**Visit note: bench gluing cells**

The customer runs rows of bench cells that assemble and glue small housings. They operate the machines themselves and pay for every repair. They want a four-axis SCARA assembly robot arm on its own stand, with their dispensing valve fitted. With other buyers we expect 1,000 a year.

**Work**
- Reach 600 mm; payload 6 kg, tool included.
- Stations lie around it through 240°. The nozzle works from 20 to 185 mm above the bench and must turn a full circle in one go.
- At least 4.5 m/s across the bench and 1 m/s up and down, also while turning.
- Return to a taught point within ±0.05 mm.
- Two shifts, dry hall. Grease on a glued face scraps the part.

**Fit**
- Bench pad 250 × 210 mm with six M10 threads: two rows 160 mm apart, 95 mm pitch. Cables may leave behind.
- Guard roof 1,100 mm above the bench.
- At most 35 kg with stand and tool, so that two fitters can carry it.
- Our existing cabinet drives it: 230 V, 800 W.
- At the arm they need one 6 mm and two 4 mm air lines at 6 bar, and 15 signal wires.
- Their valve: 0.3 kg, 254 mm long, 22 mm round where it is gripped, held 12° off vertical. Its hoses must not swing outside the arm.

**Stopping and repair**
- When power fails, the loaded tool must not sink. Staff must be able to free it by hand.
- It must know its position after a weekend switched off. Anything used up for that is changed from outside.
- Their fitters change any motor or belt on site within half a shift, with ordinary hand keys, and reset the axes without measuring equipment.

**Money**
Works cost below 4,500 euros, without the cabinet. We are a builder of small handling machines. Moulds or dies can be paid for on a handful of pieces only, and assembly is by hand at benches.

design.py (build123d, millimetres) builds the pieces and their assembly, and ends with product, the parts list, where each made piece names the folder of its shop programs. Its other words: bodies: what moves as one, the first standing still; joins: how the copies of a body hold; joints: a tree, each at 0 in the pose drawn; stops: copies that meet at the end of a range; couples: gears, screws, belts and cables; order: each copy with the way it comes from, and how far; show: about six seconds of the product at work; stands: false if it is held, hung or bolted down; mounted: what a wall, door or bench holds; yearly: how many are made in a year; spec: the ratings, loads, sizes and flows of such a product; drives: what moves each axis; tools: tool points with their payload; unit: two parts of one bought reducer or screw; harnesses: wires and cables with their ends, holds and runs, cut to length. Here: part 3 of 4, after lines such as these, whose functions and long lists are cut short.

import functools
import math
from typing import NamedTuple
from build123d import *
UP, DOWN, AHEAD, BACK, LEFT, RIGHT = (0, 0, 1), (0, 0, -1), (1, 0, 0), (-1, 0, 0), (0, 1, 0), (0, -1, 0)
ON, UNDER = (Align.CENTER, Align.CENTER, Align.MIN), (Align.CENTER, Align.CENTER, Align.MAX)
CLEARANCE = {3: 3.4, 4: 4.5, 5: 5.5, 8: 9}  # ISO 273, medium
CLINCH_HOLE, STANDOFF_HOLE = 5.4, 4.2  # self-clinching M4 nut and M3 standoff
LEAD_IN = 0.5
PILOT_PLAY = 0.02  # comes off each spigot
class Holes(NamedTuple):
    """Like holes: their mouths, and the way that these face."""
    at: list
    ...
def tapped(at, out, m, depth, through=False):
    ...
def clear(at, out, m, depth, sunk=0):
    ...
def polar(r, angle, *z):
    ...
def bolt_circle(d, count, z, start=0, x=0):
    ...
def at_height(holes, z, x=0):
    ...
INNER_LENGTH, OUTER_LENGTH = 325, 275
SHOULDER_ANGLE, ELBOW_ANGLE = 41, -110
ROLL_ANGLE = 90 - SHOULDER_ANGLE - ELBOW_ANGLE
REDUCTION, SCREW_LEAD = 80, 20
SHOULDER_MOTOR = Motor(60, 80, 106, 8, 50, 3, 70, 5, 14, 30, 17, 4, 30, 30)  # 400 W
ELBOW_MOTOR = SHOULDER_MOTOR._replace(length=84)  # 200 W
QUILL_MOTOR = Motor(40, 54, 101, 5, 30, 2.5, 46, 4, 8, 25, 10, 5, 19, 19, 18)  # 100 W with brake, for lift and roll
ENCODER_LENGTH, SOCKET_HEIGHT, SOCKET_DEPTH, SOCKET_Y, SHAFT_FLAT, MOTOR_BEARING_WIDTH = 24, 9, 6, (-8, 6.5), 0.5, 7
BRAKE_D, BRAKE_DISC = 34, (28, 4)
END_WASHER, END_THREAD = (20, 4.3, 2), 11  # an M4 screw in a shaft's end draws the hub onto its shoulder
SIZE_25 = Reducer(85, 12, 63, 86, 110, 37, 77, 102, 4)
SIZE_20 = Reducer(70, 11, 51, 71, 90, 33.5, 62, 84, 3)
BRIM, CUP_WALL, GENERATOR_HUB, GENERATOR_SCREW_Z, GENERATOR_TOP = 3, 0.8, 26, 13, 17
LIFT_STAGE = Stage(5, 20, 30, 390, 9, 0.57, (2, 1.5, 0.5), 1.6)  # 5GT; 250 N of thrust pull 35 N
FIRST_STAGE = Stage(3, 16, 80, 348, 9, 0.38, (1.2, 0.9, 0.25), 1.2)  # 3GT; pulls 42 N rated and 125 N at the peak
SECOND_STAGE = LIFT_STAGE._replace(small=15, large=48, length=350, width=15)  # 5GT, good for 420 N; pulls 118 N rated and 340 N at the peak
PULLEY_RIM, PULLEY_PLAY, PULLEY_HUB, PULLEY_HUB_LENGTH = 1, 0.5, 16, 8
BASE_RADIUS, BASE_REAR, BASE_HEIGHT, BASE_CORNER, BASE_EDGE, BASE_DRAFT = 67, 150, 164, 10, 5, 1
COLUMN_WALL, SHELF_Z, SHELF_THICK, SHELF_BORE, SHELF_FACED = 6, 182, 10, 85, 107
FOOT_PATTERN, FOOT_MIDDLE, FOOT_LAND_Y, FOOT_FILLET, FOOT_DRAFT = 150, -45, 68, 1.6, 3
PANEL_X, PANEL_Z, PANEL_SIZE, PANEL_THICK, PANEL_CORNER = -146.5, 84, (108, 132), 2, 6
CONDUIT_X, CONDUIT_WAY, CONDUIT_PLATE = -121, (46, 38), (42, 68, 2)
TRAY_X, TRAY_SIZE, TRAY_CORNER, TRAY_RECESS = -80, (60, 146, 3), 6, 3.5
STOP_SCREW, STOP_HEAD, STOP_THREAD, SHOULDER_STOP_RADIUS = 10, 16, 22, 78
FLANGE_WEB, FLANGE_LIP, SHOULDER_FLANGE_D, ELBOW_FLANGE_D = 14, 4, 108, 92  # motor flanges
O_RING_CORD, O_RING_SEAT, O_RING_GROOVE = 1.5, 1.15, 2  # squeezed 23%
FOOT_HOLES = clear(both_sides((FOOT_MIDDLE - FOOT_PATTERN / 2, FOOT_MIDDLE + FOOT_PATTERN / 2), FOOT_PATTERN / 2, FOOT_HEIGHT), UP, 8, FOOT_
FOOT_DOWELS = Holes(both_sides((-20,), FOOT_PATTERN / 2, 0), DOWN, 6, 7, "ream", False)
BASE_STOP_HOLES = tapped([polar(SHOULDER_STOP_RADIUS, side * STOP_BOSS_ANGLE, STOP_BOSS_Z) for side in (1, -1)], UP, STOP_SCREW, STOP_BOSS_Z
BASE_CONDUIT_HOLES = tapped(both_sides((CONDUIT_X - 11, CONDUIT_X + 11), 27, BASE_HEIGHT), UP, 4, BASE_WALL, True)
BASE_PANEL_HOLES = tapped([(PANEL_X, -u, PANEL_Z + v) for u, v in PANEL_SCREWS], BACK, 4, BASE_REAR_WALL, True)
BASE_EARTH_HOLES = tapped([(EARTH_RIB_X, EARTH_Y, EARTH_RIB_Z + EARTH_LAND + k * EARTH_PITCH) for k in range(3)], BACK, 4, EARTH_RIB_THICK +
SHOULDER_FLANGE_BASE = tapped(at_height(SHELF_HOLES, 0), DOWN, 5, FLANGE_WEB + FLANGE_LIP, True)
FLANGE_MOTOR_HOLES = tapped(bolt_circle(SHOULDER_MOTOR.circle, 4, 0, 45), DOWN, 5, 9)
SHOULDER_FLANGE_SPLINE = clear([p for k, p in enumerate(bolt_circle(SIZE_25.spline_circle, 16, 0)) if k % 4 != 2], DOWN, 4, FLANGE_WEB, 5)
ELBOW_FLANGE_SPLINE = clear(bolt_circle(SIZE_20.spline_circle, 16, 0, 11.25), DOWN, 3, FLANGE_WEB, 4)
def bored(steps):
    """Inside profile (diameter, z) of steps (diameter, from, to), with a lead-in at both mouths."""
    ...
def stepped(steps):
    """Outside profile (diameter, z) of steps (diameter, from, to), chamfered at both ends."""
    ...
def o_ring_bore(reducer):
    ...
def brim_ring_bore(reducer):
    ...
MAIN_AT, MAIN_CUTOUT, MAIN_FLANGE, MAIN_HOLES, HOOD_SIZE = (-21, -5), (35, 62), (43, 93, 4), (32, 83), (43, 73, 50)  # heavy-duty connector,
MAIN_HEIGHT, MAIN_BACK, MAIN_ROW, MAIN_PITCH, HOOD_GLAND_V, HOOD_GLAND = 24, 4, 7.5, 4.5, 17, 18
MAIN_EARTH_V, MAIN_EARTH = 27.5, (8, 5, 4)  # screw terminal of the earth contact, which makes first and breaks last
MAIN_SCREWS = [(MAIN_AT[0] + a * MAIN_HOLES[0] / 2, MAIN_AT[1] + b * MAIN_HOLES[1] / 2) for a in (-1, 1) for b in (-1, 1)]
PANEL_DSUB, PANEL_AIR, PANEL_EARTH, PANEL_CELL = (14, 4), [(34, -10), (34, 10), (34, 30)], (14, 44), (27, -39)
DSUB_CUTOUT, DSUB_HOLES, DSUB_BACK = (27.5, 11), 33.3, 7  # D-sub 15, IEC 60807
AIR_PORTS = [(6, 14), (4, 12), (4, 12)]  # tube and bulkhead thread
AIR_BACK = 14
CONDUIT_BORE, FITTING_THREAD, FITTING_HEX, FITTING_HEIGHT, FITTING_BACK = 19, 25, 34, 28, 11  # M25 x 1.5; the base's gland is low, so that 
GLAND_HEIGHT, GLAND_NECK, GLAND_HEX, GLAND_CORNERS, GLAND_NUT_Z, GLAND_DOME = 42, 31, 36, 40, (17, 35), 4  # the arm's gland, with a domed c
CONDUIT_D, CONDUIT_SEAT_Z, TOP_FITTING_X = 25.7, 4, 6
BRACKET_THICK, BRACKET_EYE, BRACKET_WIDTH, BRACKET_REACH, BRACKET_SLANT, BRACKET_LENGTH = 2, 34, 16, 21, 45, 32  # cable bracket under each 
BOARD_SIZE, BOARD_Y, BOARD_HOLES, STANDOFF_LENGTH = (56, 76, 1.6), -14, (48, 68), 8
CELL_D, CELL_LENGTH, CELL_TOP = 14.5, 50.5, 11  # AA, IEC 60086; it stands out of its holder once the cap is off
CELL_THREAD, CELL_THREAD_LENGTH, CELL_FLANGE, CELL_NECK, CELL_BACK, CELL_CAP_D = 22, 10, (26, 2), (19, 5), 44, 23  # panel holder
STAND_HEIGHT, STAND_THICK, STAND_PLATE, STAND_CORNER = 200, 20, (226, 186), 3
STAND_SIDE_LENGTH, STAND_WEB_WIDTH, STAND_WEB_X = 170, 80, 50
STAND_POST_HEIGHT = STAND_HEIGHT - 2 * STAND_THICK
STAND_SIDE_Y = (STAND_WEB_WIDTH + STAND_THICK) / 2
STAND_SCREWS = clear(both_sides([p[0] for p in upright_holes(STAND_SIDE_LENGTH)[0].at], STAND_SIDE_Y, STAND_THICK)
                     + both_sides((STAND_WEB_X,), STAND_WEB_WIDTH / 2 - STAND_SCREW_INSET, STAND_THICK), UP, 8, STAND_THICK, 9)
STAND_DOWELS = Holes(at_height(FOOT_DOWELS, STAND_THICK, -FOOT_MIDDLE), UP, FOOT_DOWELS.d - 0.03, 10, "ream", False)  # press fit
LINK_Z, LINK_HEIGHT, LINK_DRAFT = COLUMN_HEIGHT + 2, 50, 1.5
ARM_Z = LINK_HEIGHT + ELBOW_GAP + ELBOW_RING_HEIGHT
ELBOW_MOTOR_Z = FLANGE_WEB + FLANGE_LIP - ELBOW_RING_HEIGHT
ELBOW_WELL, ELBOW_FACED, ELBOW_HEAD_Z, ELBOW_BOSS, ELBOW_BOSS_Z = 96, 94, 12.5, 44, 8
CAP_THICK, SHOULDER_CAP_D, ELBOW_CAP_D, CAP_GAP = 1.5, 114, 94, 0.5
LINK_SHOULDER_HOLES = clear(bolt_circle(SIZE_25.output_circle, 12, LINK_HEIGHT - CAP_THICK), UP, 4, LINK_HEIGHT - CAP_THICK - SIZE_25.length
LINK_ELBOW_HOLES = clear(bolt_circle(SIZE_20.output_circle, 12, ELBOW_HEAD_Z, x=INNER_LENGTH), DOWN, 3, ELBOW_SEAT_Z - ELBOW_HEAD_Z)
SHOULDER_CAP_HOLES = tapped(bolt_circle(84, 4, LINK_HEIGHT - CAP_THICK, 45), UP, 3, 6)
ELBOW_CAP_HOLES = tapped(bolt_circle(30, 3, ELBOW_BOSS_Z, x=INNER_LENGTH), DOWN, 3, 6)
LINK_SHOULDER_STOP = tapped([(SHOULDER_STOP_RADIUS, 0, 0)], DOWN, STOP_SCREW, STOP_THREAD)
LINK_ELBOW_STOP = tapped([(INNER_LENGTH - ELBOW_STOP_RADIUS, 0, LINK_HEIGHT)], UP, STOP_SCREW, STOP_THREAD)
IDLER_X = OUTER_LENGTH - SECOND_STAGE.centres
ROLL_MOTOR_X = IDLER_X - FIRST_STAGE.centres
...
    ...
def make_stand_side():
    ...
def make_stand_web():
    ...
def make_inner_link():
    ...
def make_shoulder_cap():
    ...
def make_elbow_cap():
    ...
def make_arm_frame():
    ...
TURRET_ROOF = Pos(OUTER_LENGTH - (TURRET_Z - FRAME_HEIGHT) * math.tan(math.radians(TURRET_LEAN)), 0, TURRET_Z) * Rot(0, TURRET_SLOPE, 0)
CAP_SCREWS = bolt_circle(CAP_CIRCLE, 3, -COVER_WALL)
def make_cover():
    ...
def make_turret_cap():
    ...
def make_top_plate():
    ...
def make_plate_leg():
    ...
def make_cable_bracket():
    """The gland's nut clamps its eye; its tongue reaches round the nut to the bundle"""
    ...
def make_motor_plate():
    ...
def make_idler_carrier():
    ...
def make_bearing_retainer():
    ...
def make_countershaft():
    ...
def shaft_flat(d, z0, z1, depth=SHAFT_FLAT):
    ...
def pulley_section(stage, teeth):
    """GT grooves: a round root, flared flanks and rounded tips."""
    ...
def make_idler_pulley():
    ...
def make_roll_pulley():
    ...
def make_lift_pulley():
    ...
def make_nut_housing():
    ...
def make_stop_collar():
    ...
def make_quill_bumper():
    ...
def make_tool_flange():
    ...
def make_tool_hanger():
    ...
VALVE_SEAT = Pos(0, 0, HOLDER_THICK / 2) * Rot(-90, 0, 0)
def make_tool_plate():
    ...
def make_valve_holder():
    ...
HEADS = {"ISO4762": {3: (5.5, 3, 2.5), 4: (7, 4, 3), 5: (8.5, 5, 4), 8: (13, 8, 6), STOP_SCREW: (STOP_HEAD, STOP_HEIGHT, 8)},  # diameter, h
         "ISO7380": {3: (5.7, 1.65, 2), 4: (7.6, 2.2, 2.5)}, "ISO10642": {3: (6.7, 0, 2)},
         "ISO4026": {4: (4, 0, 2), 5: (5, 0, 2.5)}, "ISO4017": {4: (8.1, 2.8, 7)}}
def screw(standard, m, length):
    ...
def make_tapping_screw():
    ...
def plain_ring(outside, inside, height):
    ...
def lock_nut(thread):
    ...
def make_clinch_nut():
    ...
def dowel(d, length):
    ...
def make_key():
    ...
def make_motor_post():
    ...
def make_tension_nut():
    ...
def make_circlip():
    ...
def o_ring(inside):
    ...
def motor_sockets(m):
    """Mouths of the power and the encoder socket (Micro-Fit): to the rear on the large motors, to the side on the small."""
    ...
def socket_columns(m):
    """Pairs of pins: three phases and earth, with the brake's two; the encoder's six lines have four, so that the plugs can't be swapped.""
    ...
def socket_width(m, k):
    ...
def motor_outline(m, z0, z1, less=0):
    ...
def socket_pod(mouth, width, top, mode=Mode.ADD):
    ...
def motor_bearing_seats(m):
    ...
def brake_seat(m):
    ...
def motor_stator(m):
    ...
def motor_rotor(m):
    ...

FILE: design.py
def motor_encoder(m):
    rear, mouth = ENCODER_LENGTH - m.length, motor_sockets(m)[1]
    with BuildPart() as part:
        motor_outline(m, -m.length, rear, 1)
        bore(m.side / 2 + 4, 3 - m.length, rear)
        socket_pod(mouth, socket_width(m, 1) + 2, rear - 2)
        socket_pod(motor_sockets(m)[0], socket_width(m, 0) + 2, rear, Mode.SUBTRACT)
        with Locations(mouth.location):
            Box(socket_width(m, 1), 7.2, SOCKET_DEPTH, align=UNDER, mode=Mode.SUBTRACT)
    return part.part


def motor_bearings(place, m):
    return [place * Pos(0, 0, z) * plain_ring(m.bearing, m.shoulder + 0.06, MOTOR_BEARING_WIDTH) for z in motor_bearing_seats(m)]


def spline_holes(r):
    return tapped(bolt_circle(r.spline_circle, 16, 0, 0 if r is SIZE_25 else 11.25), DOWN, r.screw, r.spline_height, True)


def output_holes(r):
    return tapped(bolt_circle(r.output_circle, 12, r.length - BRIM), UP, r.screw, 12)


def raceway(r, play=0):
    """Square section of the cross rollers' path, standing on its corner."""
    z, half = (r.spline_height + r.length) / 2, 4 - play
    return [(r.race, z - half), (r.race + 2 * half, z), (r.race, z + half)], [(r.race - 2 * half, z)]


def circular_spline(r):
    with BuildPart() as part:
        turned(stepped([(r.spline - PILOT_PLAY, 0, r.spline_height)]), [(r.teeth, 0), (r.teeth, r.spline_height)])
        cut(spline_holes(r))
    return part.part


def inner_race(r):
    with BuildPart() as part:
        ring(r.race - 0.1, r.teeth + 4, r.spline_height, r.length - BRIM)
        turned(*raceway(r), mode=Mode.SUBTRACT)
    return part.part


def outer_race(r):
    z = r.spline_height + 1
    with BuildPart() as part:
        turned([(r.outside - PILOT_PLAY, z), (r.outside - PILOT_PLAY, r.length - BRIM)], [(r.race + 6, z), (r.race + 6, z + 3), (r.race, z + 3), (r.race, r.length - BRIM)])
        turned(*raceway(r), mode=Mode.SUBTRACT)
        cut(output_holes(r))
    return part.part


def cross_rollers(r):
    with BuildPart() as part:
        turned(*raceway(r, 0.03))  # the full row as one ring
    return part.part


def lip_seal(r):
    z = r.spline_height + 1
    with BuildPart() as part:
        turned([(r.race + 6, z), (r.race + 6, z + 3), (r.race + 4, z + 3), (r.race + 4, z + 1), (r.race + 2.5, z + 1), (r.race + 1, z + 2.8)], [(r.race + 1, z), (r.race - 0.1, z + 2.4)])
    return part.part


def flexspline(r):
    cup, top = r.teeth - 0.1, r.length
    with BuildPart() as part:
        turned([(cup, 0.5), (cup, top - 2), (r.race + 2, top - 2), (r.race + 2, top - BRIM), (r.outside - PILOT_PLAY, top - BRIM), (r.outside - PILOT_PLAY, top - LEAD_IN), (r.outside - 1, top)],
               [(cup - 2 * CUP_WALL, 0.5), (cup - 2 * CUP_WALL, top - 2 + CUP_WALL), (r.race + 2, top - 2 + CUP_WALL), (r.race + 2, top)])
        turned(*[[(brim_ring_bore(r) + wider, z) for z in (top - O_RING_SEAT, top)] for wider in (2 * O_RING_GROOVE, 0)], Mode.SUBTRACT)
        cut(clear(at_height(output_holes(r), top), UP, r.screw, BRIM))
    return part.part


def set_holes(hub, shaft, m, z):
    """One on the shaft's flat and one at a right angle."""
    return [tapped([polar(hub / 2, a, z)], polar(1, a, 0), m, (hub - shaft) / 2 + 1, True) for a in (0, 90)]


GENERATOR_HOLES = set_holes(GENERATOR_HUB, SHOULDER_MOTOR.shaft, 4, GENERATOR_SCREW_Z)


def wave_generator(r):
    d = r.teeth - 2 * CUP_WALL - 0.2  # drawn round, and the splines without teeth
    seat = SHOULDER_MOTOR.shoulder_z - FLANGE_WEB  # the hub stands on the motor shaft's shoulder
    with BuildPart() as part:
        turned(stepped([(GENERATOR_HUB, seat, 1), (d, 1, 10), (GENERATOR_HUB, 10, GENERATOR_TOP)]), bored([(SHOULDER_MOTOR.shaft, seat, GENERATOR_TOP)]))
        for z in (1, 9):
            turned([(d - 3, z), (d - 3, z + 1)], [(d - 12, z), (d - 12, z + 1)], Mode.SUBTRACT)  # the thin bearing's ball row
        cut(*GENERATOR_HOLES)
    return part.part


def pulley_top(stage):
    return stage.width + 2 * PULLEY_PLAY + 2 * PULLEY_RIM


def pulley_holes(stage):
    return set_holes(PULLEY_HUB, QUILL_MOTOR.shaft, 4, pulley_top(stage) + PULLEY_HUB_LENGTH / 2)


def flanged_teeth(stage):
    rim, top = stage.tip_d(stage.small) + 5, pulley_top(stage)
    extrude(pulley_section(stage, stage.small), top)
    disc(rim, 0, PULLEY_RIM)
    disc(rim, top - PULLEY_RIM, top)


def motor_pulley(stage):
    top = pulley_top(stage)
    with BuildPart() as part:
        flanged_teeth(stage)
        disc(PULLEY_HUB, top, top + PULLEY_HUB_LENGTH)
        bore(QUILL_MOTOR.shaft, 0, top + PULLEY_HUB_LENGTH)
        cut(*pulley_holes(stage))
    return part.part


def make_countershaft_pulley():
    with BuildPart() as part:
        flanged_teeth(SECOND_STAGE)
        turned(bored([(PINION_BORE, 0, pulley_top(SECOND_STAGE))]), mode=Mode.SUBTRACT)
        Box(PINION_BORE / 2 + KEY_WAY, KEY_SIZE[1], pulley_top(SECOND_STAGE), align=(Align.MIN, Align.CENTER, Align.MIN), mode=Mode.SUBTRACT)
    return part.part


def belt(stage):
    """About the small pulley's axis; the teeth are drawn on the free strands only"""
    r0, r1 = stage.tip_d(stage.small) / 2, stage.tip_d(stage.large) / 2
    lean = math.degrees(math.asin((r1 - r0) / stage.centres))
    depth, width = stage.groove[0], 2 * stage.groove[1]
    with BuildPart() as part:
        with BuildSketch():
            add(two_arcs(0, r0 + stage.back, stage.centres, r1 + stage.back))
            add(two_arcs(0, r0, stage.centres, r1), mode=Mode.SUBTRACT)
            for side in (1, -1):
                steps = range(2 * stage.pitch, int(stage.centres * math.cos(math.radians(lean))) - 10, stage.pitch)
                with Locations([Rot(0, 0, side * lean) * Pos(s, side * r0) * Rot(0, 0, side * 90) for s in steps]):
                    Polygon((-depth, -width / 4), (0.1, -width / 2), (0.1, width / 2), (-depth, width / 4), align=None)
        extrude(amount=stage.width)
    return part.part


@functools.cache
def make_brake_body():
    """Coil, springs and armature as one body inside the motor"""
    (d, thick), length, hole = BRAKE_DISC, QUILL_MOTOR.brake, QUILL_MOTOR.shoulder + 2
    with BuildPart() as part:
        turned(stepped([(BRAKE_D, 0, length)]), bored([(hole, 0, 1.8), (d + 2, 1.8, thick + 2.2), (hole, thick + 2.2, length)]))
    return part.part


@functools.cache
def make_brake_disc():
    with BuildPart() as part:
        with BuildSketch(Plane.XY.offset(2)):
            Circle(BRAKE_DISC[0] / 2)
            Circle(QUILL_MOTOR.shoulder / 2 + 0.01, mode=Mode.SUBTRACT)
            with Locations((QUILL_MOTOR.shoulder / 2 + 0.01, 0)):
                Rectangle(2 * SHAFT_FLAT, QUILL_MOTOR.shoulder)
        extrude(amount=BRAKE_DISC[1])
    return part.part


NUT_PULLEY_HOLES = tapped(bolt_circle(NUT_PULLEY_CIRCLE, 6, 0), UP, 3, 8)


@functools.cache
def make_nut_bearing():
    """Flanged outer ring of either nut; z = 0 is the nut's pulley face."""
    top, end = -NUT_NECK, -NUT_NECK - NUT_RING_LENGTH
    with BuildPart() as part:
        turned(stepped([(NUT_RING - PILOT_PLAY, end, top - NUT_FLANGE_THICK), (NUT_FLANGE - PILOT_PLAY, top - NUT_FLANGE_THICK, top)]), [(NUT_BODY + 0.1, end), (NUT_BODY + 0.1, top)])
        ball_rows(0.04, Mode.SUBTRACT)
        cut(clear(bolt_circle(NUT_CIRCLE, 6, top), UP, 4, NUT_FLANGE_THICK))
    return part.part


def ball_rows(play, mode):
    with Locations([(0, 0, -NUT_NECK - z) for z in (6, NUT_RING_LENGTH - 6)]):
        Torus(NUT_BODY / 2, 2.4 + play, mode=mode)  # each row as one ring


def nut_body(length):
    shoulder = -NUT_NECK - NUT_RING_LENGTH
    turned(stepped([(NUT_TAIL, -length, shoulder), (NUT_BODY, shoulder, 0), (NUT_SPIGOT - PILOT_PLAY, 0, 3)]), bored([(QUILL_D + 0.06, -length, 3)]))
    ball_rows(0, Mode.ADD)
    cut(NUT_PULLEY_HOLES)


def loaded_balls(centres):
    """The balls that carry load are one with their nut, and the return ways are left out"""
    with Locations([Plane((x, y, z), x_dir=UP, z_dir=(x, y, 0)).location for x, y, z in centres]):
        Sphere(BALL_D / 2)


def ball_row(count):
    """Places along a row, from its middle."""
    return [(k - (count - 1) / 2) * BALL_PITCH for k in range(count)]


def make_spline_nut():
    """Four straight rows of balls key it to the quill's spline grooves: the quill slides in it, and turns only with it."""
    with BuildPart() as part:
        nut_body(SPLINE_NUT_LENGTH)
        loaded_balls([(x, y, along - SPLINE_NUT_LENGTH / 2) for x, y in SPLINE_GROOVES for along in ball_row(SPLINE_BALLS)])
    return part.part


def make_screw_nut():
    """A right-handed row of balls runs in the quill's helix, and carries its thrust; the row crosses +X at half the nut's length."""
    turn = math.hypot(2 * math.pi * BALL_RADIUS, SCREW_LEAD)
    with BuildPart() as part:
        nut_body(SCREW_NUT_LENGTH)
        loaded_balls([polar(BALL_RADIUS, 360 * along / turn, SCREW_LEAD * along / turn - SCREW_NUT_LENGTH / 2) for along in ball_row(SCREW_BALLS)])
    return part.part


def make_quill():
    with BuildPart() as groove:
        with BuildLine():
            helix = Helix(SCREW_LEAD, SCREW_LEAD, BALL_RADIUS)
        with BuildSketch(Plane(helix @ 0, x_dir=AHEAD, z_dir=helix % 0)):
            Circle(BALL_GROOVE / 2)
        sweep(is_frenet=True)
    with BuildPart() as part:
        turned(stepped([(QUILL_D - PILOT_PLAY, 0, QUILL_LENGTH)]), bored([(QUILL_BORE, 0, QUILL_LENGTH)]))
        for k in range(SCREW_TURNS):
            with Locations(Pos(0, 0, SCREW_START_Z + k * SCREW_LEAD) * Rot(0, 0, SCREW_START)):
                add(groove.part, mode=Mode.SUBTRACT)
        for x, y in SPLINE_GROOVES:
            bore(BALL_GROOVE, 0, QUILL_LENGTH, x, y)
        turned(*[[(d, CIRCLIP_Z), (d, CIRCLIP_Z + CIRCLIP_THICK + 0.1)] for d in (QUILL_D + 2, CIRCLIP_GROOVE)], Mode.SUBTRACT)
        shaft_flat(QUILL_D, *QUILL_FLAT_Z, QUILL_FLAT)
    return part.part


def make_conduit_fitting():
    with BuildPart() as part:
        hexagon(FITTING_HEX, 0, 5)
        hexagon(FITTING_HEX - 2, 6, FITTING_HEIGHT - 5)
        turned([(FITTING_THREAD, -FITTING_BACK), (FITTING_THREAD, 0), (GLAND_NECK, 0), (GLAND_NECK, FITTING_HEIGHT - 1), (GLAND_NECK - 1.5, FITTING_HEIGHT)])
        turned(bored([(CONDUIT_BORE, -FITTING_BACK, CONDUIT_SEAT_Z), (CONDUIT_D, CONDUIT_SEAT_Z, FITTING_HEIGHT)]), mode=Mode.SUBTRACT)
    return part.part


def make_arm_gland():
    low, high = GLAND_NUT_Z
    with BuildPart() as part:
        turned([(GLAND_HEX - 1, low), (GLAND_CORNERS, low + 1.5), (GLAND_CORNERS, high - 1.5), (GLAND_HEX - 1, high)])
        hexagon(GLAND_HEX, low, high, Mode.INTERSECT)
        disc(GLAND_HEX - 1, high, GLAND_HEIGHT)
        fillet(part.edges().sort_by(Axis.Z)[-1], GLAND_DOME)
        turned([(FITTING_THREAD, -FITTING_BACK), (FITTING_THREAD, 0), (GLAND_NECK, 0), (GLAND_NECK, low)])
        hexagon(FITTING_HEX, 0, 5)
        turned(bored([(CONDUIT_BORE, -FITTING_BACK, CONDUIT_SEAT_Z), (CONDUIT_D, CONDUIT_SEAT_Z, GLAND_HEIGHT)]), mode=Mode.SUBTRACT)
    return part.part


@functools.cache
def air_port(tube, thread):
    with BuildPart() as part:
        hexagon(thread + 2, 0, 3)
        turned(stepped([(thread - 2, -AIR_BACK, -10), (thread, -10, 4), (thread - 3, 4, 6), (thread - 1, 6, 8)]))
        turned(bored([(tube, -AIR_BACK, -4), (tube - 1.5, -4, -2), (tube, -2, 8)]), mode=Mode.SUBTRACT)
    return part.part


DSUB_NUTS = tapped([(0, side * DSUB_HOLES / 2, 0) for side in (-1, 1)], UP, 3, 4, True)


@functools.cache
def make_user_socket():
    """z = 0 is the back of the panel."""
    with BuildPart() as part:
        extrude(oblong((12.5, 39.2), 1), -1)
        extrude(oblong((10.5, 27), 2), -DSUB_BACK)
        for x, y, _ in DSUB_NUTS.at:
            disc(5.5, -4, 0, x, y)
        with BuildSketch() as shell:
            Trapezoid(24.6, 7.9, 80, rotation=90)
            fillet(shell.vertices(), 2)
            pierce(1, [(1.42 * (-1) ** (k + 1), 1.37 * (k - 7)) for k in range(15)])
        extrude(amount=6)
        cut(DSUB_NUTS)
    return part.part


@functools.cache
def make_jack_post():
    with BuildPart() as part:
        hexagon(4.75, 0, 4)
        disc(3, -6, 0)
        bore(2.4, 0.5, 4)
    return part.part


def back_socket(size):
    with Locations((0, 0, -SWITCH_BACK)):
        Box(*size, align=ON, mode=Mode.SUBTRACT)


def make_lamp():
    with BuildPart() as part:
        disc(LAMP_D, 0, LAMP_HEIGHT)
        fillet(part.edges().sort_by(Axis.Z)[-1], 4)
        disc(LAMP_THREAD, -SWITCH_BACK, 0)
        back_socket(LAMP_SOCKET)
    return part.part


def make_brake_button():
    with BuildPart() as part:
        turned(stepped([(BUTTON_THREAD, -SWITCH_BACK, 0), (16, 0, 2), (9, 2, 4.5)]))
        back_socket(BUTTON_SOCKET)
    return part.part


def make_main_socket():
    with BuildPart() as part:
        with BuildSketch():
            RectangleRounded(*MAIN_FLANGE[:2], 4)
            pierce(CLEARANCE[4], [(u - MAIN_AT[0], v - MAIN_AT[1]) for u, v in MAIN_SCREWS])
        extrude(amount=MAIN_FLANGE[2])
        extrude(oblong(HOOD_SIZE, 6), MAIN_HEIGHT)
        extrude(Pos(0, 0, -MAIN_BACK) * oblong([s - 1 for s in MAIN_CUTOUT], 2), MAIN_BACK + MAIN_HEIGHT + 8)
        with Locations([Plane((0, v, 14), z_dir=AHEAD).location for v in (-22, 22)]):
            Cylinder(3.5, HOOD_SIZE[0] + 5)  # latch pegs
        with Locations((0, MAIN_EARTH_V, -MAIN_BACK)):
            Box(*MAIN_EARTH, align=UNDER)
    return part.part


def make_main_plug():
    with BuildPart() as part:
        extrude(oblong(HOOD_SIZE, 6), HOOD_SIZE[2], taper=2)
        fillet(part.edges().group_by(Axis.Z)[-1], 3)
        extrude(oblong([s - 0.9 for s in MAIN_CUTOUT], 2), 9, mode=Mode.SUBTRACT)
        with Locations([(0, v, HOOD_SIZE[2]) for v in (-HOOD_GLAND_V, HOOD_GLAND_V)]):
            Cylinder(11, 6, align=ON)
            Cone(10, 8, HOOD_GLAND, align=ON)
        for x in (HOOD_SIZE[0] / 2 + 1, -HOOD_SIZE[0] / 2 - 1):
            with BuildSketch(Plane.YZ.offset(x)):  # latches
                with Locations([(v, 14 - MAIN_HEIGHT) for v in (-22, 22)]):
                    with Locations((0, 10)):
                        SlotCenterToCenter(20, 13, rotation=90)
                    Circle(3.55, mode=Mode.SUBTRACT)
                    Rectangle(6.3, 10, align=(Align.CENTER, Align.MAX), mode=Mode.SUBTRACT)
            extrude(amount=0.8, both=True)
        with Locations([Plane((0, v, 14), z_dir=AHEAD).location for v in (-22, 22)]):
            Cylinder(3.5, HOOD_SIZE[0] + 5)
    return part.part

def make_cell():
    with BuildPart() as part:
        turned(stepped([(CELL_D, -CELL_LENGTH, 0)]))
    return part.part


def make_cell_holder():
    """A shut tube behind the panel; the spring contact on its floor is drawn as a stud"""
    (flange, thick), (neck, length), seat = CELL_FLANGE, CELL_NECK, CELL_TOP - CELL_LENGTH
    with BuildPart() as part:
        turned(stepped([(neck, -CELL_BACK, -CELL_THREAD_LENGTH), (CELL_THREAD, -CELL_THREAD_LENGTH, 0), (flange, 0, thick), (neck, thick, thick + length)]))
        bore(CELL_D + 0.5, 2 - CELL_BACK, thick + length)
        lead_in(CELL_D + 0.5, thick + length, UP)
        disc(7, 2 - CELL_BACK, seat)
    return part.part


def make_holder_cap():
    (_, thick), (neck, length), top = CELL_FLANGE, CELL_NECK, CELL_TOP + 3
    with BuildPart() as part:
        turned(stepped([(CELL_CAP_D, thick, top)]))
        bore(neck, thick, thick + length + 0.5)
        bore(CELL_D + 0.5, thick, CELL_TOP)
        with Locations((0, 0, top)):
            Box(CELL_D, 2, 1.5, align=UNDER, mode=Mode.SUBTRACT)  # coin slot
    return part.part


VALVE_PORT_HOLES = tapped([(-12, 0, z) for z in VALVE_PORTS], BACK, 5, 5)
VALVE_INLET = tapped([(0, 11.5, 38)], LEFT, 5, 6)  # for the glue hose's fitting


def make_valve():
    with BuildPart() as part:
        turned(VALVE)
        bore(2, VALVE[0][1], 40)
        with Locations(VALVE_PORT_HOLES.at):
            Box(4, 12, 9.6, align=(Align.MAX, Align.CENTER, Align.CENTER), mode=Mode.SUBTRACT)
        cut(VALVE_PORT_HOLES, VALVE_INLET, Holes(VALVE_INLET.at, LEFT, 3, 13), Holes(VALVE_INLET.at, RIGHT, 9, 2))
    return part.part


@functools.cache
def make_speed_controller():
    with BuildPart() as part:
        hexagon(8, 0, 3)
        turned(stepped([(5, -4, 3), (9.5, 3, 11), (3, 11, 13), (6, 13, 16)]))
        with Locations(Plane((0, 0, 7), z_dir=RIGHT).location):
            Cylinder(3.9, 17, align=ON)
            Cylinder(2, 17, align=ON, mode=Mode.SUBTRACT)
        bore(2, -4, 7)
    return part.part


# ================================================================ places
FLIP = Rot(0, 180, 0)
BASE = Pos(0, 0, STAND_HEIGHT) * Rot(0, 0, -90)
LINK = BASE * Pos(0, 0, LINK_Z) * Rot(0, 0, SHOULDER_ANGLE)
ARM = LINK * Pos(INNER_LENGTH, 0, ARM_Z) * Rot(0, 0, ELBOW_ANGLE)
QUILL = ARM * Pos(OUTER_LENGTH, 0, QUILL_Z) * Rot(0, 0, ROLL_ANGLE)
STAND_TOP = BASE * Pos(FOOT_MIDDLE, 0, -STAND_THICK)
STAND_LEVEL = STAND_TOP * Pos(0, 0, -STAND_POST_HEIGHT)
STAND_FOOT = STAND_LEVEL * Rot(180, 0, 0)
SHOULDER_DRIVE = BASE * Pos(0, 0, SHELF_Z) * Rot(0, 0, 180)
ELBOW_DRIVE = ARM * Pos(0, 0, ELBOW_MOTOR_Z) * FLIP
SHOULDER_GEAR, ELBOW_GEAR = SHOULDER_DRIVE * Pos(0, 0, FLANGE_WEB), ELBOW_DRIVE * Pos(0, 0, FLANGE_WEB)
SHOULDER_OUTPUT, ELBOW_OUTPUT = SHOULDER_GEAR * Rot(0, 0, SHOULDER_ANGLE), ELBOW_GEAR * Rot(0, 0, ELBOW_ANGLE)
ROLL_PLATE, LIFT_PLATE = ARM * Pos(ROLL_MOTOR_X, 0, RAIL_Z), ARM * Pos(LIFT_MOTOR_X, 0, LIFT_MOTOR_Z) * FLIP
ROLL_DRIVE, LIFT_DRIVE = ROLL_PLATE * Pos(0, 0, PLATE_THICK) * FLIP, LIFT_PLATE
LIFT_ROTOR = LIFT_DRIVE * Rot(0, 0, 180)
BRAKES = [place * Pos(0, 0, brake_seat(QUILL_MOTOR)) for place in (LIFT_ROTOR, ROLL_DRIVE)]
CARRIER, IDLER = ARM * Pos(IDLER_X, 0, CARRIER_Z), ARM * Pos(IDLER_X, 0, IDLER_PULLEY_Z)
IDLER_SHAFT, IDLER_RINGS = IDLER * Pos(0, 0, IDLER_WEB), ARM * Pos(IDLER_X, 0, IDLER_BEARING_Z)
FIRST_BELT, SECOND_BELT, LIFT_BELT = (ARM * Pos(x, 0, z) for x, z in ((ROLL_MOTOR_X, FIRST_BELT_Z), (IDLER_X, SECOND_BELT_Z), (LIFT_MOTOR_X, LIFT_BELT_Z)))
FIRST_PINION, SECOND_PINION = (place * Pos(0, 0, -PULLEY_RIM - PULLEY_PLAY) for place in (FIRST_BELT * Rot(0, 0, 180), SECOND_BELT))
LIFT_PINION = LIFT_ROTOR * Pos(0, 0, QUILL_MOTOR.shoulder_z)
END_WASHERS = [SHOULDER_GEAR * Pos(0, 0, GENERATOR_TOP), ELBOW_GEAR * Pos(0, 0, GENERATOR_TOP), SECOND_PINION * Pos(0, 0, pulley_top(SECOND_STAGE))]
SPLINE_BEARING, SCREW_BEARING = ARM * Pos(OUTER_LENGTH, 0, SPLINE_NUT_Z), ARM * Pos(OUTER_LENGTH, 0, SCREW_NUT_Z) * Rot(180, 0, 0)
HELIX_ANGLE = ROLL_ANGLE + SCREW_START + 360 * (SCREW_NUT_Z + SCREW_NUT_LENGTH / 2 - QUILL_Z - SCREW_START_Z) / SCREW_LEAD  # where the groove passes the screw nut's middle
SPLINE_NUT, SCREW_NUT = SPLINE_BEARING * Rot(0, 0, ROLL_ANGLE), SCREW_BEARING * Rot(0, 0, -HELIX_ANGLE)  # each with its balls in the quill's grooves
ROLL_WHEEL = SPLINE_NUT * Pos(0, 0, -ROLL_PULLEY_WELL)
HOUSING = ARM * Pos(OUTER_LENGTH, 0, RING_Z)
LEGS = [ARM * Pos(LEG_X, 0, RAIL_Z) * Rot(0, 0, a) * Pos(0, LEG_Y, 0) for a in (0, 180)]
TOP_PLATE, PANEL = ARM * Pos(0, 0, TOP_PLATE_Z), BASE * PANEL_SEAT.location
OUTSIDE = Pos(0, 0, PANEL_THICK)
CONDUIT_SEATS = [BASE * Pos(CONDUIT_X, 0, BASE_HEIGHT), TOP_PLATE * Pos(TOP_FITTING_X, 0)]
BRACKETS = [place * Rot(0, 0, angle) for place, angle in zip(CONDUIT_SEATS, (0, 90))]
MAIN = PANEL * Pos(MAIN_AT) * OUTSIDE
USER_SOCKETS = [PANEL * DSUB_PLACES[0], TOP_PLATE * DSUB_PLACES[1]]
AIR_SEATS = [place * Pos(at[k]) for k in range(3) for place, at in ((PANEL, PANEL_AIR), (TOP_PLATE, TOP_AIR))]
EARTHS = [PANEL * Pos(PANEL_EARTH) * FLIP, TOP_PLATE * Pos(TOP_EARTH) * FLIP]
LAMP, BUTTON = TOP_PLATE * Pos(LAMP_AT), TOP_PLATE * Pos(BUTTON_AT)
TRAY = BASE * Pos(TRAY_X, 0, TRAY_RECESS - TRAY_SIZE[2])
BOARD = TRAY * Pos(0, BOARD_Y, STANDOFF_LENGTH) * Rot(0, 0, 180)
CELL_SEAT = PANEL * Pos(PANEL_CELL)
CELL_HOLDER = CELL_SEAT * OUTSIDE
COLLARS = [QUILL * Pos(0, 0, z) for z in (QUILL_END, CIRCLIP_Z - COLLAR_HEIGHT)]
BUMPERS = [COLLARS[0] * Pos(0, 0, COLLAR_HEIGHT), COLLARS[1] * Pos(0, 0, -BUMPER_THICK)]
TOOL_PLATE = QUILL * Pos(0, -HANGER_BLADE[1] / 2, TOOL_PLATE_Z) * Rot(90, 0, 0)
HOLDER = TOOL_PLATE * Pos(0, 0, TOOL_PLATE_THICK) * PLATE_TO_HOLDER.inverse()
VALVE_PLACE = HOLDER * VALVE_SEAT
WASHER = (10, 5.3, 1)  # ISO 7089 M5
EARTH_RING, EARTH_WASHER = 1, (8, 4.3, 0.5)  # thickness of a ring terminal; DIN 6798 A 4.3, drawn flat


def seats(place, holes, grip=None):
    """Where screw heads bear: in their counterbores, or grip above the holes' mouths."""
    lift = grip if grip is not None else -holes.bore[1] if holes.bore else 0
    return [place * Plane(p, z_dir=holes.out).location * Pos(0, 0, lift) for p in holes.at]


def set_seats(place, holes, hub, shaft, length):
    return [seats(place, h, (shaft - hub) / 2 + length - flat)[0] for h, flat in zip(holes, (SHAFT_FLAT, 0))]


STOPS = seats(BASE, BASE_STOP_HOLES) + seats(LINK, LINK_SHOULDER_STOP) + seats(LINK, LINK_ELBOW_STOP)
PLATE_WASHERS = seats(ARM, ROLL_PLATE_HOLES, PLATE_THICK) + seats(ARM, POST_HOLES, LIFT_MOTOR_Z - RAIL_Z)
CARRIER_WASHERS = seats(ARM, FRAME_CARRIER_HOLES, CARRIER_THICK)
EARTH_FACES = {"Earth screw": [e * Pos(0, 0, 2) for e in EARTHS], "Base earth screw": seats(BASE, BASE_EARTH_HOLES), "Frame earth screw": seats(ARM, FRAME_EARTH_HOLES)}  # one ring terminal on each
JACK_LENGTH = 20
JACKS = [ARM * Plane((POST_HOLES.at[0][0] - POST_FLATS / 2 - JACK_LENGTH, y, z), z_dir=BACK).location for z in (RAIL_Z + JACK_Z, LIFT_MOTOR_Z - JACK_Z) for y in (RAIL_Y, -RAIL_Y)]

SCREWS = {  # standard, thread, length, places; those of drives, stops and tool go in with thread locker
    "Stand screw": ("ISO4762", 8, 25, seats(STAND_FOOT, STAND_SCREWS) + seats(STAND_TOP, STAND_SCREWS)),
    "Foot bolt": ("ISO4762", 8, 30, seats(BASE, FOOT_HOLES)),
    "Stop screw": ("ISO4762", STOP_SCREW, 20, STOPS),
    "Shoulder motor screw": ("ISO4762", 5, 16, seats(SHOULDER_DRIVE, FLANGE_MOTOR_HOLES, SHOULDER_MOTOR.flange)),
    "Shoulder spline screw": ("ISO4762", 4, 16, seats(SHOULDER_DRIVE, SHOULDER_FLANGE_SPLINE)),
    "Shoulder flange screw": ("ISO4762", 5, 25, seats(SHOULDER_DRIVE, SHOULDER_FLANGE_BASE, SHELF_THICK)),
    "Shoulder output screw": ("ISO4762", 4, 20, seats(LINK, LINK_SHOULDER_HOLES)),
    "Shoulder cap screw": ("ISO7380", 3, 6, seats(LINK, SHOULDER_CAP_HOLES, CAP_THICK)),
    "Generator set screw": ("ISO4026", 4, 6, [s for place in (SHOULDER_GEAR, ELBOW_GEAR) for s in set_seats(place, GENERATOR_HOLES, GENERATOR_HUB, SHOULDER_MOTOR.shaft, 6)]),
    "Elbow motor screw": ("ISO4762", 5, 16, seats(ELBOW_DRIVE, FLANGE_MOTOR_HOLES, ELBOW_MOTOR.flange)),
    "Elbow spline screw": ("ISO4762", 3, 16, seats(ELBOW_DRIVE, ELBOW_FLANGE_SPLINE)),
    "Elbow flange screw": ("ISO4762", 4, 20, seats(ARM, FRAME_ELBOW_HOLES)),
    "Elbow output screw": ("ISO4762", 3, 20, seats(LINK, LINK_ELBOW_HOLES)),
    "Elbow cap screw": ("ISO7380", 3, 6, seats(LINK, ELBOW_CAP_HOLES, CAP_THICK)),
    "Nut flange screw": ("ISO4762", 4, 12, seats(ARM, FRAME_NUT_HOLES, NUT_FLANGE_THICK) + seats(HOUSING, HOUSING_NUT_HOLES, NUT_FLANGE_THICK)),
    "Roll pulley screw": ("ISO4762", 3, 16, seats(ROLL_WHEEL, ROLL_PULLEY_HOLES)),
    "Lift pulley screw": ("ISO4762", 3, 12, seats(SCREW_NUT, LIFT_PULLEY_HOLES)),
    "Idler pulley screw": ("ISO10642", 3, 6, seats(IDLER, IDLER_PULLEY_HOLES)),
    "Pulley set screw": ("ISO4026", 4, 4, [s for place, stage in ((FIRST_PINION, FIRST_STAGE), (LIFT_PINION, LIFT_STAGE))
                                           for s in set_seats(place, pulley_holes(stage), PULLEY_HUB, QUILL_MOTOR.shaft, 4)]),
    "Shaft end screw": ("ISO4762", 4, 12, [w * Pos(0, 0, END_WASHER[2]) for w in END_WASHERS]),
    "Housing screw": ("ISO4762", 4, 55, seats(HOUSING, HOUSING_HOLES)),
    "Retainer screw": ("ISO7380", 3, 6, seats(CARRIER, CARRIER_RETAINER_HOLES, RETAINER_NIP + RETAINER_THICK)),
    "Carrier screw": ("ISO4762", 5, 20, [w * Pos(0, 0, WASHER[2]) for w in CARRIER_WASHERS]),
    "Small motor screw": ("ISO4762", 4, 10, seats(ROLL_PLATE, PLATE_MOTOR_HOLES, QUILL_MOTOR.flange) + seats(LIFT_PLATE * FLIP, PLATE_MOTOR_HOLES, QUILL_MOTOR.flange - PLATE_THICK)),
    "Roll plate screw": ("ISO4762", 5, 12, [w * Pos(0, 0, WASHER[2]) for w in PLATE_WASHERS[:4]]),
    "Post screw": ("ISO4762", 5, 12, [w * Pos(0, 0, WASHER[2]) for w in PLATE_WASHERS[4:]]),
    "Tension screw": ("ISO4762", 4, JACK_LENGTH, JACKS),
    "Carrier tension screw": ("ISO4017", 4, JACK_LENGTH, seats(CARRIER, CARRIER_JACK_HOLE, SECOND_STAGE.centres - RING_FLAT - CARRIER_NOSE[0] - HEADS["ISO4017"][4][1])),
    "Leg screw": ("ISO4762", 4, 10, seats(ARM, FRAME_LEG_HOLES, LEG_THICK)),
    "Top plate screw": ("ISO7380", 3, 5, [ARM * Pos(p) for p in TOP_PLATE_SCREWS]),
    "Cover screw": ("ISO7380", 4, 10, seats(ARM, COVER_HOLES, COVER_FLANGE)),
    "Panel screw": ("ISO7380", 4, 10, seats(BASE, BASE_PANEL_HOLES, PANEL_THICK)),
    "Conduit plate screw": ("ISO7380", 4, 10, seats(BASE, BASE_CONDUIT_HOLES, CONDUIT_PLATE[2])),
    "Socket screw": ("ISO4762", 4, 8, [PANEL * Pos(*p, PANEL_THICK + MAIN_FLANGE[2]) for p in MAIN_SCREWS]),
    **{name: ("ISO4762", 4, length, [face * Pos(0, 0, EARTH_RING + EARTH_WASHER[2]) for face in faces]) for (name, faces), length in zip(EARTH_FACES.items(), (6, 10, 10))},
    "Tray screw": ("ISO10642", 3, 8, seats(TRAY, TRAY_HOLES)),
    "Board screw": ("ISO7380", 3, 6, [BOARD * Pos(p) for p in BOARD_SCREWS]),
    "Collar screw": ("ISO4762", 3, 12, [c * Plane((COLLAR_SCREW_X, -COLLAR_SEAT, COLLAR_HEIGHT / 2), z_dir=RIGHT).location for c in COLLARS]),
    "Sleeve set screw": ("ISO4026", 5, 8, seats(QUILL, SLEEVE_HOLES, (QUILL_D - SLEEVE_D) / 2 - QUILL_FLAT + 8)),
    "Sleeve clamp screw": ("ISO4762", 4, 16, seats(QUILL, SLEEVE_CLAMP_HOLES)),
    "Tool flange screw": ("ISO4762", 4, 16, seats(QUILL * Pos(0, 0, TOOL_FLANGE_Z), HANGER_PAD_HOLES, TOOL_FLANGE_THICK)),
    "Tool plate screw": ("ISO7380", 4, 16, seats(TOOL_PLATE, TOOL_PLATE_HANGER)),
    "Holder screw": ("ISO4762", 4, 30, seats(HOLDER, HOLDER_HOLES)),
    "Valve set screw": ("ISO4026", 5, HOLDER_SET_LENGTH, seats(HOLDER, HOLDER_SET_HOLE)),
}


def fitted(name):
    *size, places = SCREWS[name]
    return [place * screw(*size) for place in places]


if __name__ == "__main__":
    stand_side, stop_ring, motor_plate, motor_post, plate_leg = make_stand_side(), make_stop_ring(), make_motor_plate(), make_motor_post(), make_plate_leg()
    stop_collar, quill_bumper, tapping_screw, cable_bracket = make_stop_collar(), make_quill_bumper(), make_tapping_screw(), make_cable_bracket()
    assembly = Compound(children=[
        BASE * make_base(),  # Base-1
        STAND_FOOT * make_stand_foot(),  # Stand foot-1
        *[STAND_LEVEL * Pos(0, y, 0) * stand_side for y in (STAND_SIDE_Y, -STAND_SIDE_Y)],  # Stand side
        STAND_LEVEL * Pos(STAND_WEB_X, 0, 0) * Rot(0, 0, 90) * make_stand_web(),  # Stand web-1
        STAND_TOP * make_stand_top(),  # Stand top-1
        *[place * dowel(FOOT_DOWELS.d, 16) for place in seats(STAND_TOP, STAND_DOWELS, -STAND_DOWELS.depth)],  # Dowel
        STAND_TOP * Pos(SETTING_AT) * make_setting_ring(),  # Setting ring-1
        seats(STAND_TOP, SETTING_DOWEL, -SETTING_DOWEL.depth)[0] * dowel(TOOL_FLANGE_DOWEL.d, 12),  # Setting dowel-1
        SHOULDER_DRIVE * make_shoulder_flange(),  # Shoulder flange-1
        SHOULDER_DRIVE * motor_stator(SHOULDER_MOTOR),  # Shoulder stator-1
        SHOULDER_DRIVE * motor_rotor(SHOULDER_MOTOR),  # Shoulder rotor-1
        SHOULDER_DRIVE * motor_encoder(SHOULDER_MOTOR),  # Shoulder encoder-1
        *motor_bearings(SHOULDER_DRIVE, SHOULDER_MOTOR),  # Shoulder motor bearing
        SHOULDER_GEAR * Pos(0, 0, -O_RING_SEAT / 2) * o_ring(o_ring_bore(SIZE_25)),  # Shoulder O-ring-1
        SHOULDER_DRIVE * Pos(0, 0, O_RING_SEAT / 2) * o_ring(SHOULDER_MOTOR.pilot),  # Shoulder motor O-ring-1
        SHOULDER_GEAR * Pos(0, 0, SIZE_25.length - O_RING_SEAT / 2) * o_ring(brim_ring_bore(SIZE_25)),  # Shoulder brim O-ring-1
        SHOULDER_GEAR * wave_generator(SIZE_25),  # Shoulder wave generator-1
        SHOULDER_GEAR * circular_spline(SIZE_25),  # Shoulder circular spline-1
        SHOULDER_OUTPUT * flexspline(SIZE_25),  # Shoulder flexspline-1
        SHOULDER_GEAR * inner_race(SIZE_25),  # Shoulder inner race-1
        SHOULDER_GEAR * cross_rollers(SIZE_25),  # Shoulder cross rollers-1
        SHOULDER_OUTPUT * outer_race(SIZE_25),  # Shoulder outer race-1
        SHOULDER_OUTPUT * lip_seal(SIZE_25),  # Shoulder lip seal-1
        ELBOW_DRIVE * make_elbow_flange(),  # Elbow flange-1
        ELBOW_DRIVE * motor_stator(ELBOW_MOTOR),  # Elbow stator-1
        ELBOW_DRIVE * motor_rotor(ELBOW_MOTOR),  # Elbow rotor-1
        ELBOW_DRIVE * motor_encoder(ELBOW_MOTOR),  # Elbow encoder-1
        *motor_bearings(ELBOW_DRIVE, ELBOW_MOTOR),  # Elbow motor bearing
        ELBOW_GEAR * Pos(0, 0, -O_RING_SEAT / 2) * o_ring(o_ring_bore(SIZE_20)),  # Elbow O-ring-1
        ELBOW_DRIVE * Pos(0, 0, O_RING_SEAT / 2) * o_ring(ELBOW_MOTOR.pilot),  # Elbow motor O-ring-1
        ELBOW_GEAR * Pos(0, 0, SIZE_20.length - O_RING_SEAT / 2) * o_ring(brim_ring_bore(SIZE_20)),  # Elbow brim O-ring-1
        ELBOW_GEAR * wave_generator(SIZE_20),  # Elbow wave generator-1
        ELBOW_GEAR * circular_spline(SIZE_20),  # Elbow circular spline-1
        ELBOW_OUTPUT * flexspline(SIZE_20),  # Elbow flexspline-1
        ELBOW_GEAR * inner_race(SIZE_20),  # Elbow inner race-1
        ELBOW_GEAR * cross_rollers(SIZE_20),  # Elbow cross rollers-1
        ELBOW_OUTPUT * outer_race(SIZE_20),  # Elbow outer race-1
        ELBOW_OUTPUT * lip_seal(SIZE_20),  # Elbow lip seal-1
        LINK * make_inner_link(),  # Inner link-1
        LINK * Pos(0, 0, LINK_HEIGHT - CAP_THICK) * make_shoulder_cap(),  # Shoulder cap-1
        LINK * Pos(INNER_LENGTH, 0, ELBOW_BOSS_Z - CAP_THICK) * make_elbow_cap(),  # Elbow cap-1
        *[place * stop_ring for place in STOPS[:2] + STOPS[3:]],  # Stop ring
        ARM * make_arm_frame(),  # Arm frame-1
        *[place * motor_plate for place in (ROLL_PLATE, LIFT_PLATE)],  # Motor plate
        *[place * Rot(0, 0, 30) * motor_post for place in seats(ARM, POST_HOLES)],  # Motor post
        *[seat * make_tension_nut() for seat in seats(ROLL_PLATE, PLATE_JACK_HOLES) + seats(LIFT_PLATE, PLATE_JACK_HOLES, -PLATE_THICK - TENSION_NUT) + seats(CARRIER, CARRIER_JACK_HOLE)],  # Tension nut
        ROLL_DRIVE * motor_stator(QUILL_MOTOR),  # Roll stator-1
        ROLL_DRIVE * motor_rotor(QUILL_MOTOR),  # Roll rotor-1
        ROLL_DRIVE * motor_encoder(QUILL_MOTOR),  # Roll encoder-1
        *motor_bearings(ROLL_DRIVE, QUILL_MOTOR),  # Roll motor bearing
        LIFT_DRIVE * motor_stator(QUILL_MOTOR),  # Lift stator-1
        LIFT_ROTOR * motor_rotor(QUILL_MOTOR),  # Lift rotor-1
        LIFT_DRIVE * motor_encoder(QUILL_MOTOR),  # Lift encoder-1
        *motor_bearings(LIFT_DRIVE, QUILL_MOTOR),  # Lift motor bearing
        *[place * make_brake_body() for place in BRAKES],  # Brake
        *[place * make_brake_disc() for place in BRAKES],  # Brake disc
        FIRST_PINION * motor_pulley(FIRST_STAGE),  # Roll motor pulley-1
        SECOND_PINION * make_countershaft_pulley(),  # Countershaft pulley-1
        LIFT_PINION * motor_pulley(LIFT_STAGE),  # Lift motor pulley-1
        FIRST_BELT * belt(FIRST_STAGE),  # First roll belt-1
        SECOND_BELT * belt(SECOND_STAGE),  # Second roll belt-1
        LIFT_BELT * belt(LIFT_STAGE),  # Lift belt-1
        CARRIER * make_idler_carrier(),  # Idler carrier-1
        IDLER_RINGS * plain_ring(IDLER_INNER_RING, IDLER_BEARING[0], IDLER_BEARING[2]),  # Idler bearing inner-1
        IDLER_RINGS * plain_ring(IDLER_BEARING[1], IDLER_INNER_RING + 0.1, IDLER_BEARING[2]),  # Idler bearing outer-1
        IDLER_RINGS * Pos(0, 0, IDLER_BEARING[2]) * plain_ring(*IDLER_SHIM),  # Shim-1
        IDLER_RINGS * Pos(0, 0, IDLER_BEARING[2]) * make_bearing_retainer(),  # Bearing retainer-1
        IDLER_SHAFT * make_countershaft(),  # Countershaft-1
        IDLER_SHAFT * make_key(),  # Countershaft key-1
        *[place * plain_ring(*END_WASHER) for place in END_WASHERS],  # End washer
        IDLER * make_idler_pulley(),  # Idler pulley-1
        SPLINE_BEARING * make_nut_bearing(),  # Spline nut bearing-1
        SPLINE_NUT * make_spline_nut(),  # Spline nut-1
        ROLL_WHEEL * make_roll_pulley(),  # Roll pulley-1
        HOUSING * make_nut_housing(),  # Nut housing-1
        SCREW_BEARING * make_nut_bearing(),  # Screw nut bearing-1
        SCREW_NUT * make_screw_nut(),  # Screw nut-1
        SCREW_NUT * make_lift_pulley(),  # Lift pulley-1
        QUILL * make_quill(),  # Quill-1
        *[place * stop_collar for place in COLLARS],  # Stop collar
        *[place * quill_bumper for place in BUMPERS],  # Quill bumper
        QUILL * Pos(0, 0, CIRCLIP_Z) * make_circlip(),  # Circlip-1
        *[place * plate_leg for place in LEGS],  # Plate leg
        TOP_PLATE * make_top_plate(),  # Top plate-1
        ARM * make_cover(),  # Cover-1
        ARM * TURRET_ROOF * make_turret_cap(),  # Turret cap-1
        *[ARM * TURRET_ROOF * Pos(p) * FLIP * tapping_screw for p in CAP_SCREWS],  # Turret screw
        PANEL * make_connector_panel(),  # Connector panel-1
        CONDUIT_SEATS[0] * make_conduit_plate(),  # Conduit plate-1
        CONDUIT_SEATS[0] * OUTSIDE * make_conduit_fitting(),  # Conduit fitting-1
        CONDUIT_SEATS[1] * OUTSIDE * make_arm_gland(),  # Arm gland-1
        *[place * cable_bracket for place in BRACKETS],  # Cable bracket

        *[place * Pos(0, 0, -BRACKET_THICK) * lock_nut(FITTING_THREAD) for place in BRACKETS],  # Fitting nut
        *[place * make_user_socket() for place in USER_SOCKETS],  # User socket
        *[seat * make_jack_post() for place in USER_SOCKETS for seat in seats(place, DSUB_NUTS, PANEL_THICK)],  # Jack post
        *[place * OUTSIDE * air_port(*AIR_PORTS[0]) for place in AIR_SEATS[:2]],  # Large air port
        *[place * lock_nut(AIR_PORTS[0][1]) for place in AIR_SEATS[:2]],  # Large port nut
        *[place * OUTSIDE * air_port(*AIR_PORTS[1]) for place in AIR_SEATS[2:]],  # Small air port
        *[place * lock_nut(AIR_PORTS[1][1]) for place in AIR_SEATS[2:]],  # Small port nut
        LAMP * OUTSIDE * make_lamp(),  # Lamp-1
        LAMP * lock_nut(LAMP_THREAD),  # Lamp nut-1
        BUTTON * OUTSIDE * make_brake_button(),  # Brake button-1
        BUTTON * lock_nut(BUTTON_THREAD),  # Button nut-1
        MAIN * make_main_socket(),  # Main socket-1
        MAIN * Pos(0, 0, MAIN_HEIGHT) * make_main_plug(),  # Main plug-1
        *[place * make_clinch_nut() for place in [PANEL * Pos(p) * FLIP for p in MAIN_SCREWS] + EARTHS],  # Clinch nut
        TRAY * make_board_tray(),  # Board tray-1
        *[BOARD * Pos(x, y, -STANDOFF_LENGTH) * plain_ring(STANDOFF_HOLE, 3, STANDOFF_LENGTH) for x, y, _ in BOARD_SCREWS],  # Standoff
        BOARD * make_battery_board(),  # Battery board-1
        CELL_HOLDER * make_cell_holder(),  # Cell holder-1
        CELL_SEAT * lock_nut(CELL_THREAD),  # Holder nut-1
        CELL_HOLDER * Pos(0, 0, CELL_TOP) * make_cell(),  # Cell-1
        CELL_HOLDER * make_holder_cap(),  # Holder cap-1
        *[face * Pos(0, 0, EARTH_RING) * plain_ring(*EARTH_WASHER) for faces in EARTH_FACES.values() for face in faces],  # Earth washer
        QUILL * make_tool_flange(),  # Tool flange-1
        QUILL * Pos(0, 0, TOOL_FLANGE_Z) * make_tool_hanger(),  # Tool hanger-1
        QUILL * Pos(0, HANGER_DOWEL_Y, TOOL_FLANGE_Z - HANGER_PAD) * dowel(TOOL_FLANGE_DOWEL.d, 12),  # Tool dowel-1
        TOOL_PLATE * make_tool_plate(),  # Tool plate-1
        HOLDER * make_valve_holder(),  # Valve holder-1
        VALVE_PLACE * make_valve(),  # Dispensing valve-1
        *[VALVE_PLACE * Pos(p) * Rot(0, -90, 0) * make_speed_controller() for p in VALVE_PORT_HOLES.at],  # Speed controller
        *[place * plain_ring(*WASHER) for place in PLATE_WASHERS],  # Plate washer
        *[place * plain_ring(*WASHER) for place in CARRIER_WASHERS],  # Carrier washer
        *fitted("Stand screw"),  # Stand screw
        *fitted("Foot bolt"),  # Foot bolt
        *fitted("Stop screw"),  # Stop screw
        *fitted("Shoulder motor screw"),  # Shoulder motor screw
        *fitted("Shoulder spline screw"),  # Shoulder spline screw
        *fitted("Shoulder flange screw"),  # Shoulder flange screw
        *fitted("Shoulder output screw"),  # Shoulder output screw
        *fitted("Shoulder cap screw"),  # Shoulder cap screw
        *fitted("Generator set screw"),  # Generator set screw
        *fitted("Elbow motor screw"),  # Elbow motor screw
        *fitted("Elbow spline screw"),  # Elbow spline screw
        *fitted("Elbow flange screw"),  # Elbow flange screw
        *fitted("Elbow output screw"),  # Elbow output screw
        *fitted("Elbow cap screw"),  # Elbow cap screw
        *fitted("Nut flange screw"),  # Nut flange screw
        *fitted("Roll pulley screw"),  # Roll pulley screw
        *fitted("Lift pulley screw"),  # Lift pulley screw
        *fitted("Idler pulley screw"),  # Idler pulley screw
        *fitted("Pulley set screw"),  # Pulley set screw
        *fitted("Housing screw"),  # Housing screw
        *fitted("Retainer screw"),  # Retainer screw
        *fitted("Carrier screw"),  # Carrier screw
        *fitted("Small motor screw"),  # Small motor screw
        *fitted("Roll plate screw"),  # Roll plate screw
        *fitted("Post screw"),  # Post screw
        *fitted("Tension screw"),  # Tension screw
        *fitted("Carrier tension screw"),  # Carrier tension screw
        *fitted("Shaft end screw"),  # Shaft end screw
        *fitted("Leg screw"),  # Leg screw
        *fitted("Top plate screw"),  # Top plate screw
        *fitted("Cover screw"),  # Cover screw
        *fitted("Panel screw"),  # Panel screw
        *fitted("Conduit plate screw"),  # Conduit plate screw
        *fitted("Socket screw"),  # Socket screw
        *fitted("Earth screw"),  # Earth screw
        *fitted("Base earth screw"),  # Base earth screw
        *fitted("Frame earth screw"),  # Frame earth screw
        *fitted("Tray screw"),  # Tray screw
        *fitted("Board screw"),  # Board screw
        *fitted("Collar screw"),  # Collar screw
        *fitted("Sleeve set screw"),  # Sleeve set screw
        *fitted("Sleeve clamp screw"),  # Sleeve clamp screw
        *fitted("Tool flange screw"),  # Tool flange screw
        *fitted("Tool plate screw"),  # Tool plate screw
        *fitted("Holder screw"),  # Holder screw
        *fitted("Valve set screw"),  # Valve set screw
    ])


# ================================================================ wiring
def point(place, *at):
    return [round(v, 3) for v in (place * Pos(*at) if at else place).position]


def way(place, v):
    return [round(c, 6) for c in (place * Pos(v)).position - place.position]


def motor_end(joint, k, **more):
    """Power (0) or encoder (1) socket of a joint's motor."""
    place, m = {"Shoulder": (SHOULDER_DRIVE, SHOULDER_MOTOR), "Elbow": (ELBOW_DRIVE, ELBOW_MOTOR), "Lift": (LIFT_DRIVE, QUILL_MOTOR), "Roll": (ROLL_DRIVE, QUILL_MOTOR)}[joint]
    mouth = place * motor_sockets(m)[k].location
    return {"on": f"{joint} {('stator', 'encoder')[k]}-1", "by": f"Micro-Fit 2x{socket_columns(m)[k]}", "at": point(mouth), "out": way(mouth, UP), "row": way(mouth, AHEAD),
            "keyed": "marked sleeve and lead length", **more}


def back_end(copy, by, place, depth, **more):
    return {"on": copy, "by": by, "at": point(place, 0, 0, -depth), "out": way(place, DOWN), "row": way(place, LEFT), **more}


def earth_end(name, k, out):
    face = EARTH_FACES[name][k - 1]
    return {"on": f"{name}-{k}", "by": "ring M4", "at": point(face), "out": out, "row": way(face, UP), "after": f"{name}-{k}"}


def board_end(ref, **more):
    return {"board": "Battery board-1", "ref": ref, "keyed": "marked sleeve and lead length", **more}


def main_end(pins):
    """Crimp contacts in the main socket's insert"""
    rows = {pin: (3 - (pin - 1) // 6) * MAIN_ROW for pin in pins}
    return back_end("Main socket-1", "solder", MAIN * Pos(0, sum(rows.values()) / len(rows)), MAIN_BACK,
                    pins={str(pin): point(MAIN, ((pin - 1) % 6 - 2.5) * MAIN_PITCH, v, -MAIN_BACK) for pin, v in rows.items()})


def pair_end(name, side):
    """Half of the plug pair between the arm harness (side -1) and the rear panel's harness of that name (side 1)."""
    by, at = PAIRS[name]
    return {"by": by, "at": point(BASE, *at), "out": way(BASE, (side, 0, 0)), "row": way(BASE, LEFT), "body": "base",
            "mates": f"Arm.{name}" if side > 0 else f"{name}.pair", "fitted_in_place": side < 0}


def leg_tie(k, bridge):
    """A tie on the inner face of plate leg k."""
    return {"tie": f"Plate leg-{k}", "at": point(LEGS[k - 1], 0, -LEG_TIE_GAP[bridge], LEG_TIES[bridge]), "along": way(ARM, AHEAD if bridge else DOWN), "after": "Top plate screw-1"}


def phases(k):
    amps = (2.6, 1.6, 0.9, 0.9)[k]
    return [(f"J{k + 1}_{phase}", colour, amps) for phase, colour in zip("UVW", ("red", "white", "black"))] + [EARTH_CORE]


def data_pair(k):
    return [(f"SD{k + 1}P", "blue", 0.02), (f"SD{k + 1}N", "violet", 0.02)]


def cores(nets, first=1, last=1):
    """One core for each net, from the pins that start at first to those that start at last."""
    return [[net, str(first + n), str(last + n), colour, amps] for n, (net, colour, amps) in enumerate(nets)]


def cable(kind, d, start, end, its_cores):
    return {"kind": kind, "d": d, "from": start, "to": end, "cores": its_cores}


def power_cable(k, start, first, end, last=1):
    """Three phases and earth of motor k; a solder sleeve joins the braid to the earth core at both ends."""
    kind, d = ("4x0.25 screened ETFE robot cable 600 V", 3.8) if k else ("4x0.5 screened ETFE cable 600 V", 5)
    return cable(kind, d, start, end, cores(phases(k), first, last))


def encoder_cable(k):
    nets = [("+5V", "red", 0.1), ("GND", "black", 0.1), *data_pair(k), ("VBAT", "orange", 0.001), DRAIN]
    return cable("6x0.08 screened robot cable, twisted pairs and drain wire", 3.2, f"J{k + 2}", f"{JOINTS[k]} encoder", cores(nets))


def user_cable(start, end):
    """Its drain wire is soldered to the shell of each D-sub."""
    return cable("16x0.08 screened ETFE robot cable, twisted pairs and drain wire", 4.6, start, end, cores([*[(f"USER{n}", "grey", 0.2) for n in range(1, 16)], ("USER_SHIELD", *DRAIN[1:])]))


def fine_wires(nets, start, first, ends):
    return [[net, f"{start}.{n}", end, f"AWG26 {colour} PTFE flex", amps] for n, ((net, colour, amps), end) in enumerate(zip(nets, ends), first)]


def earth_wire(start, end):
    return ["PE", f"{start}.1", f"{end}.1", "0.75 mm2 green-yellow PTFE flex"]
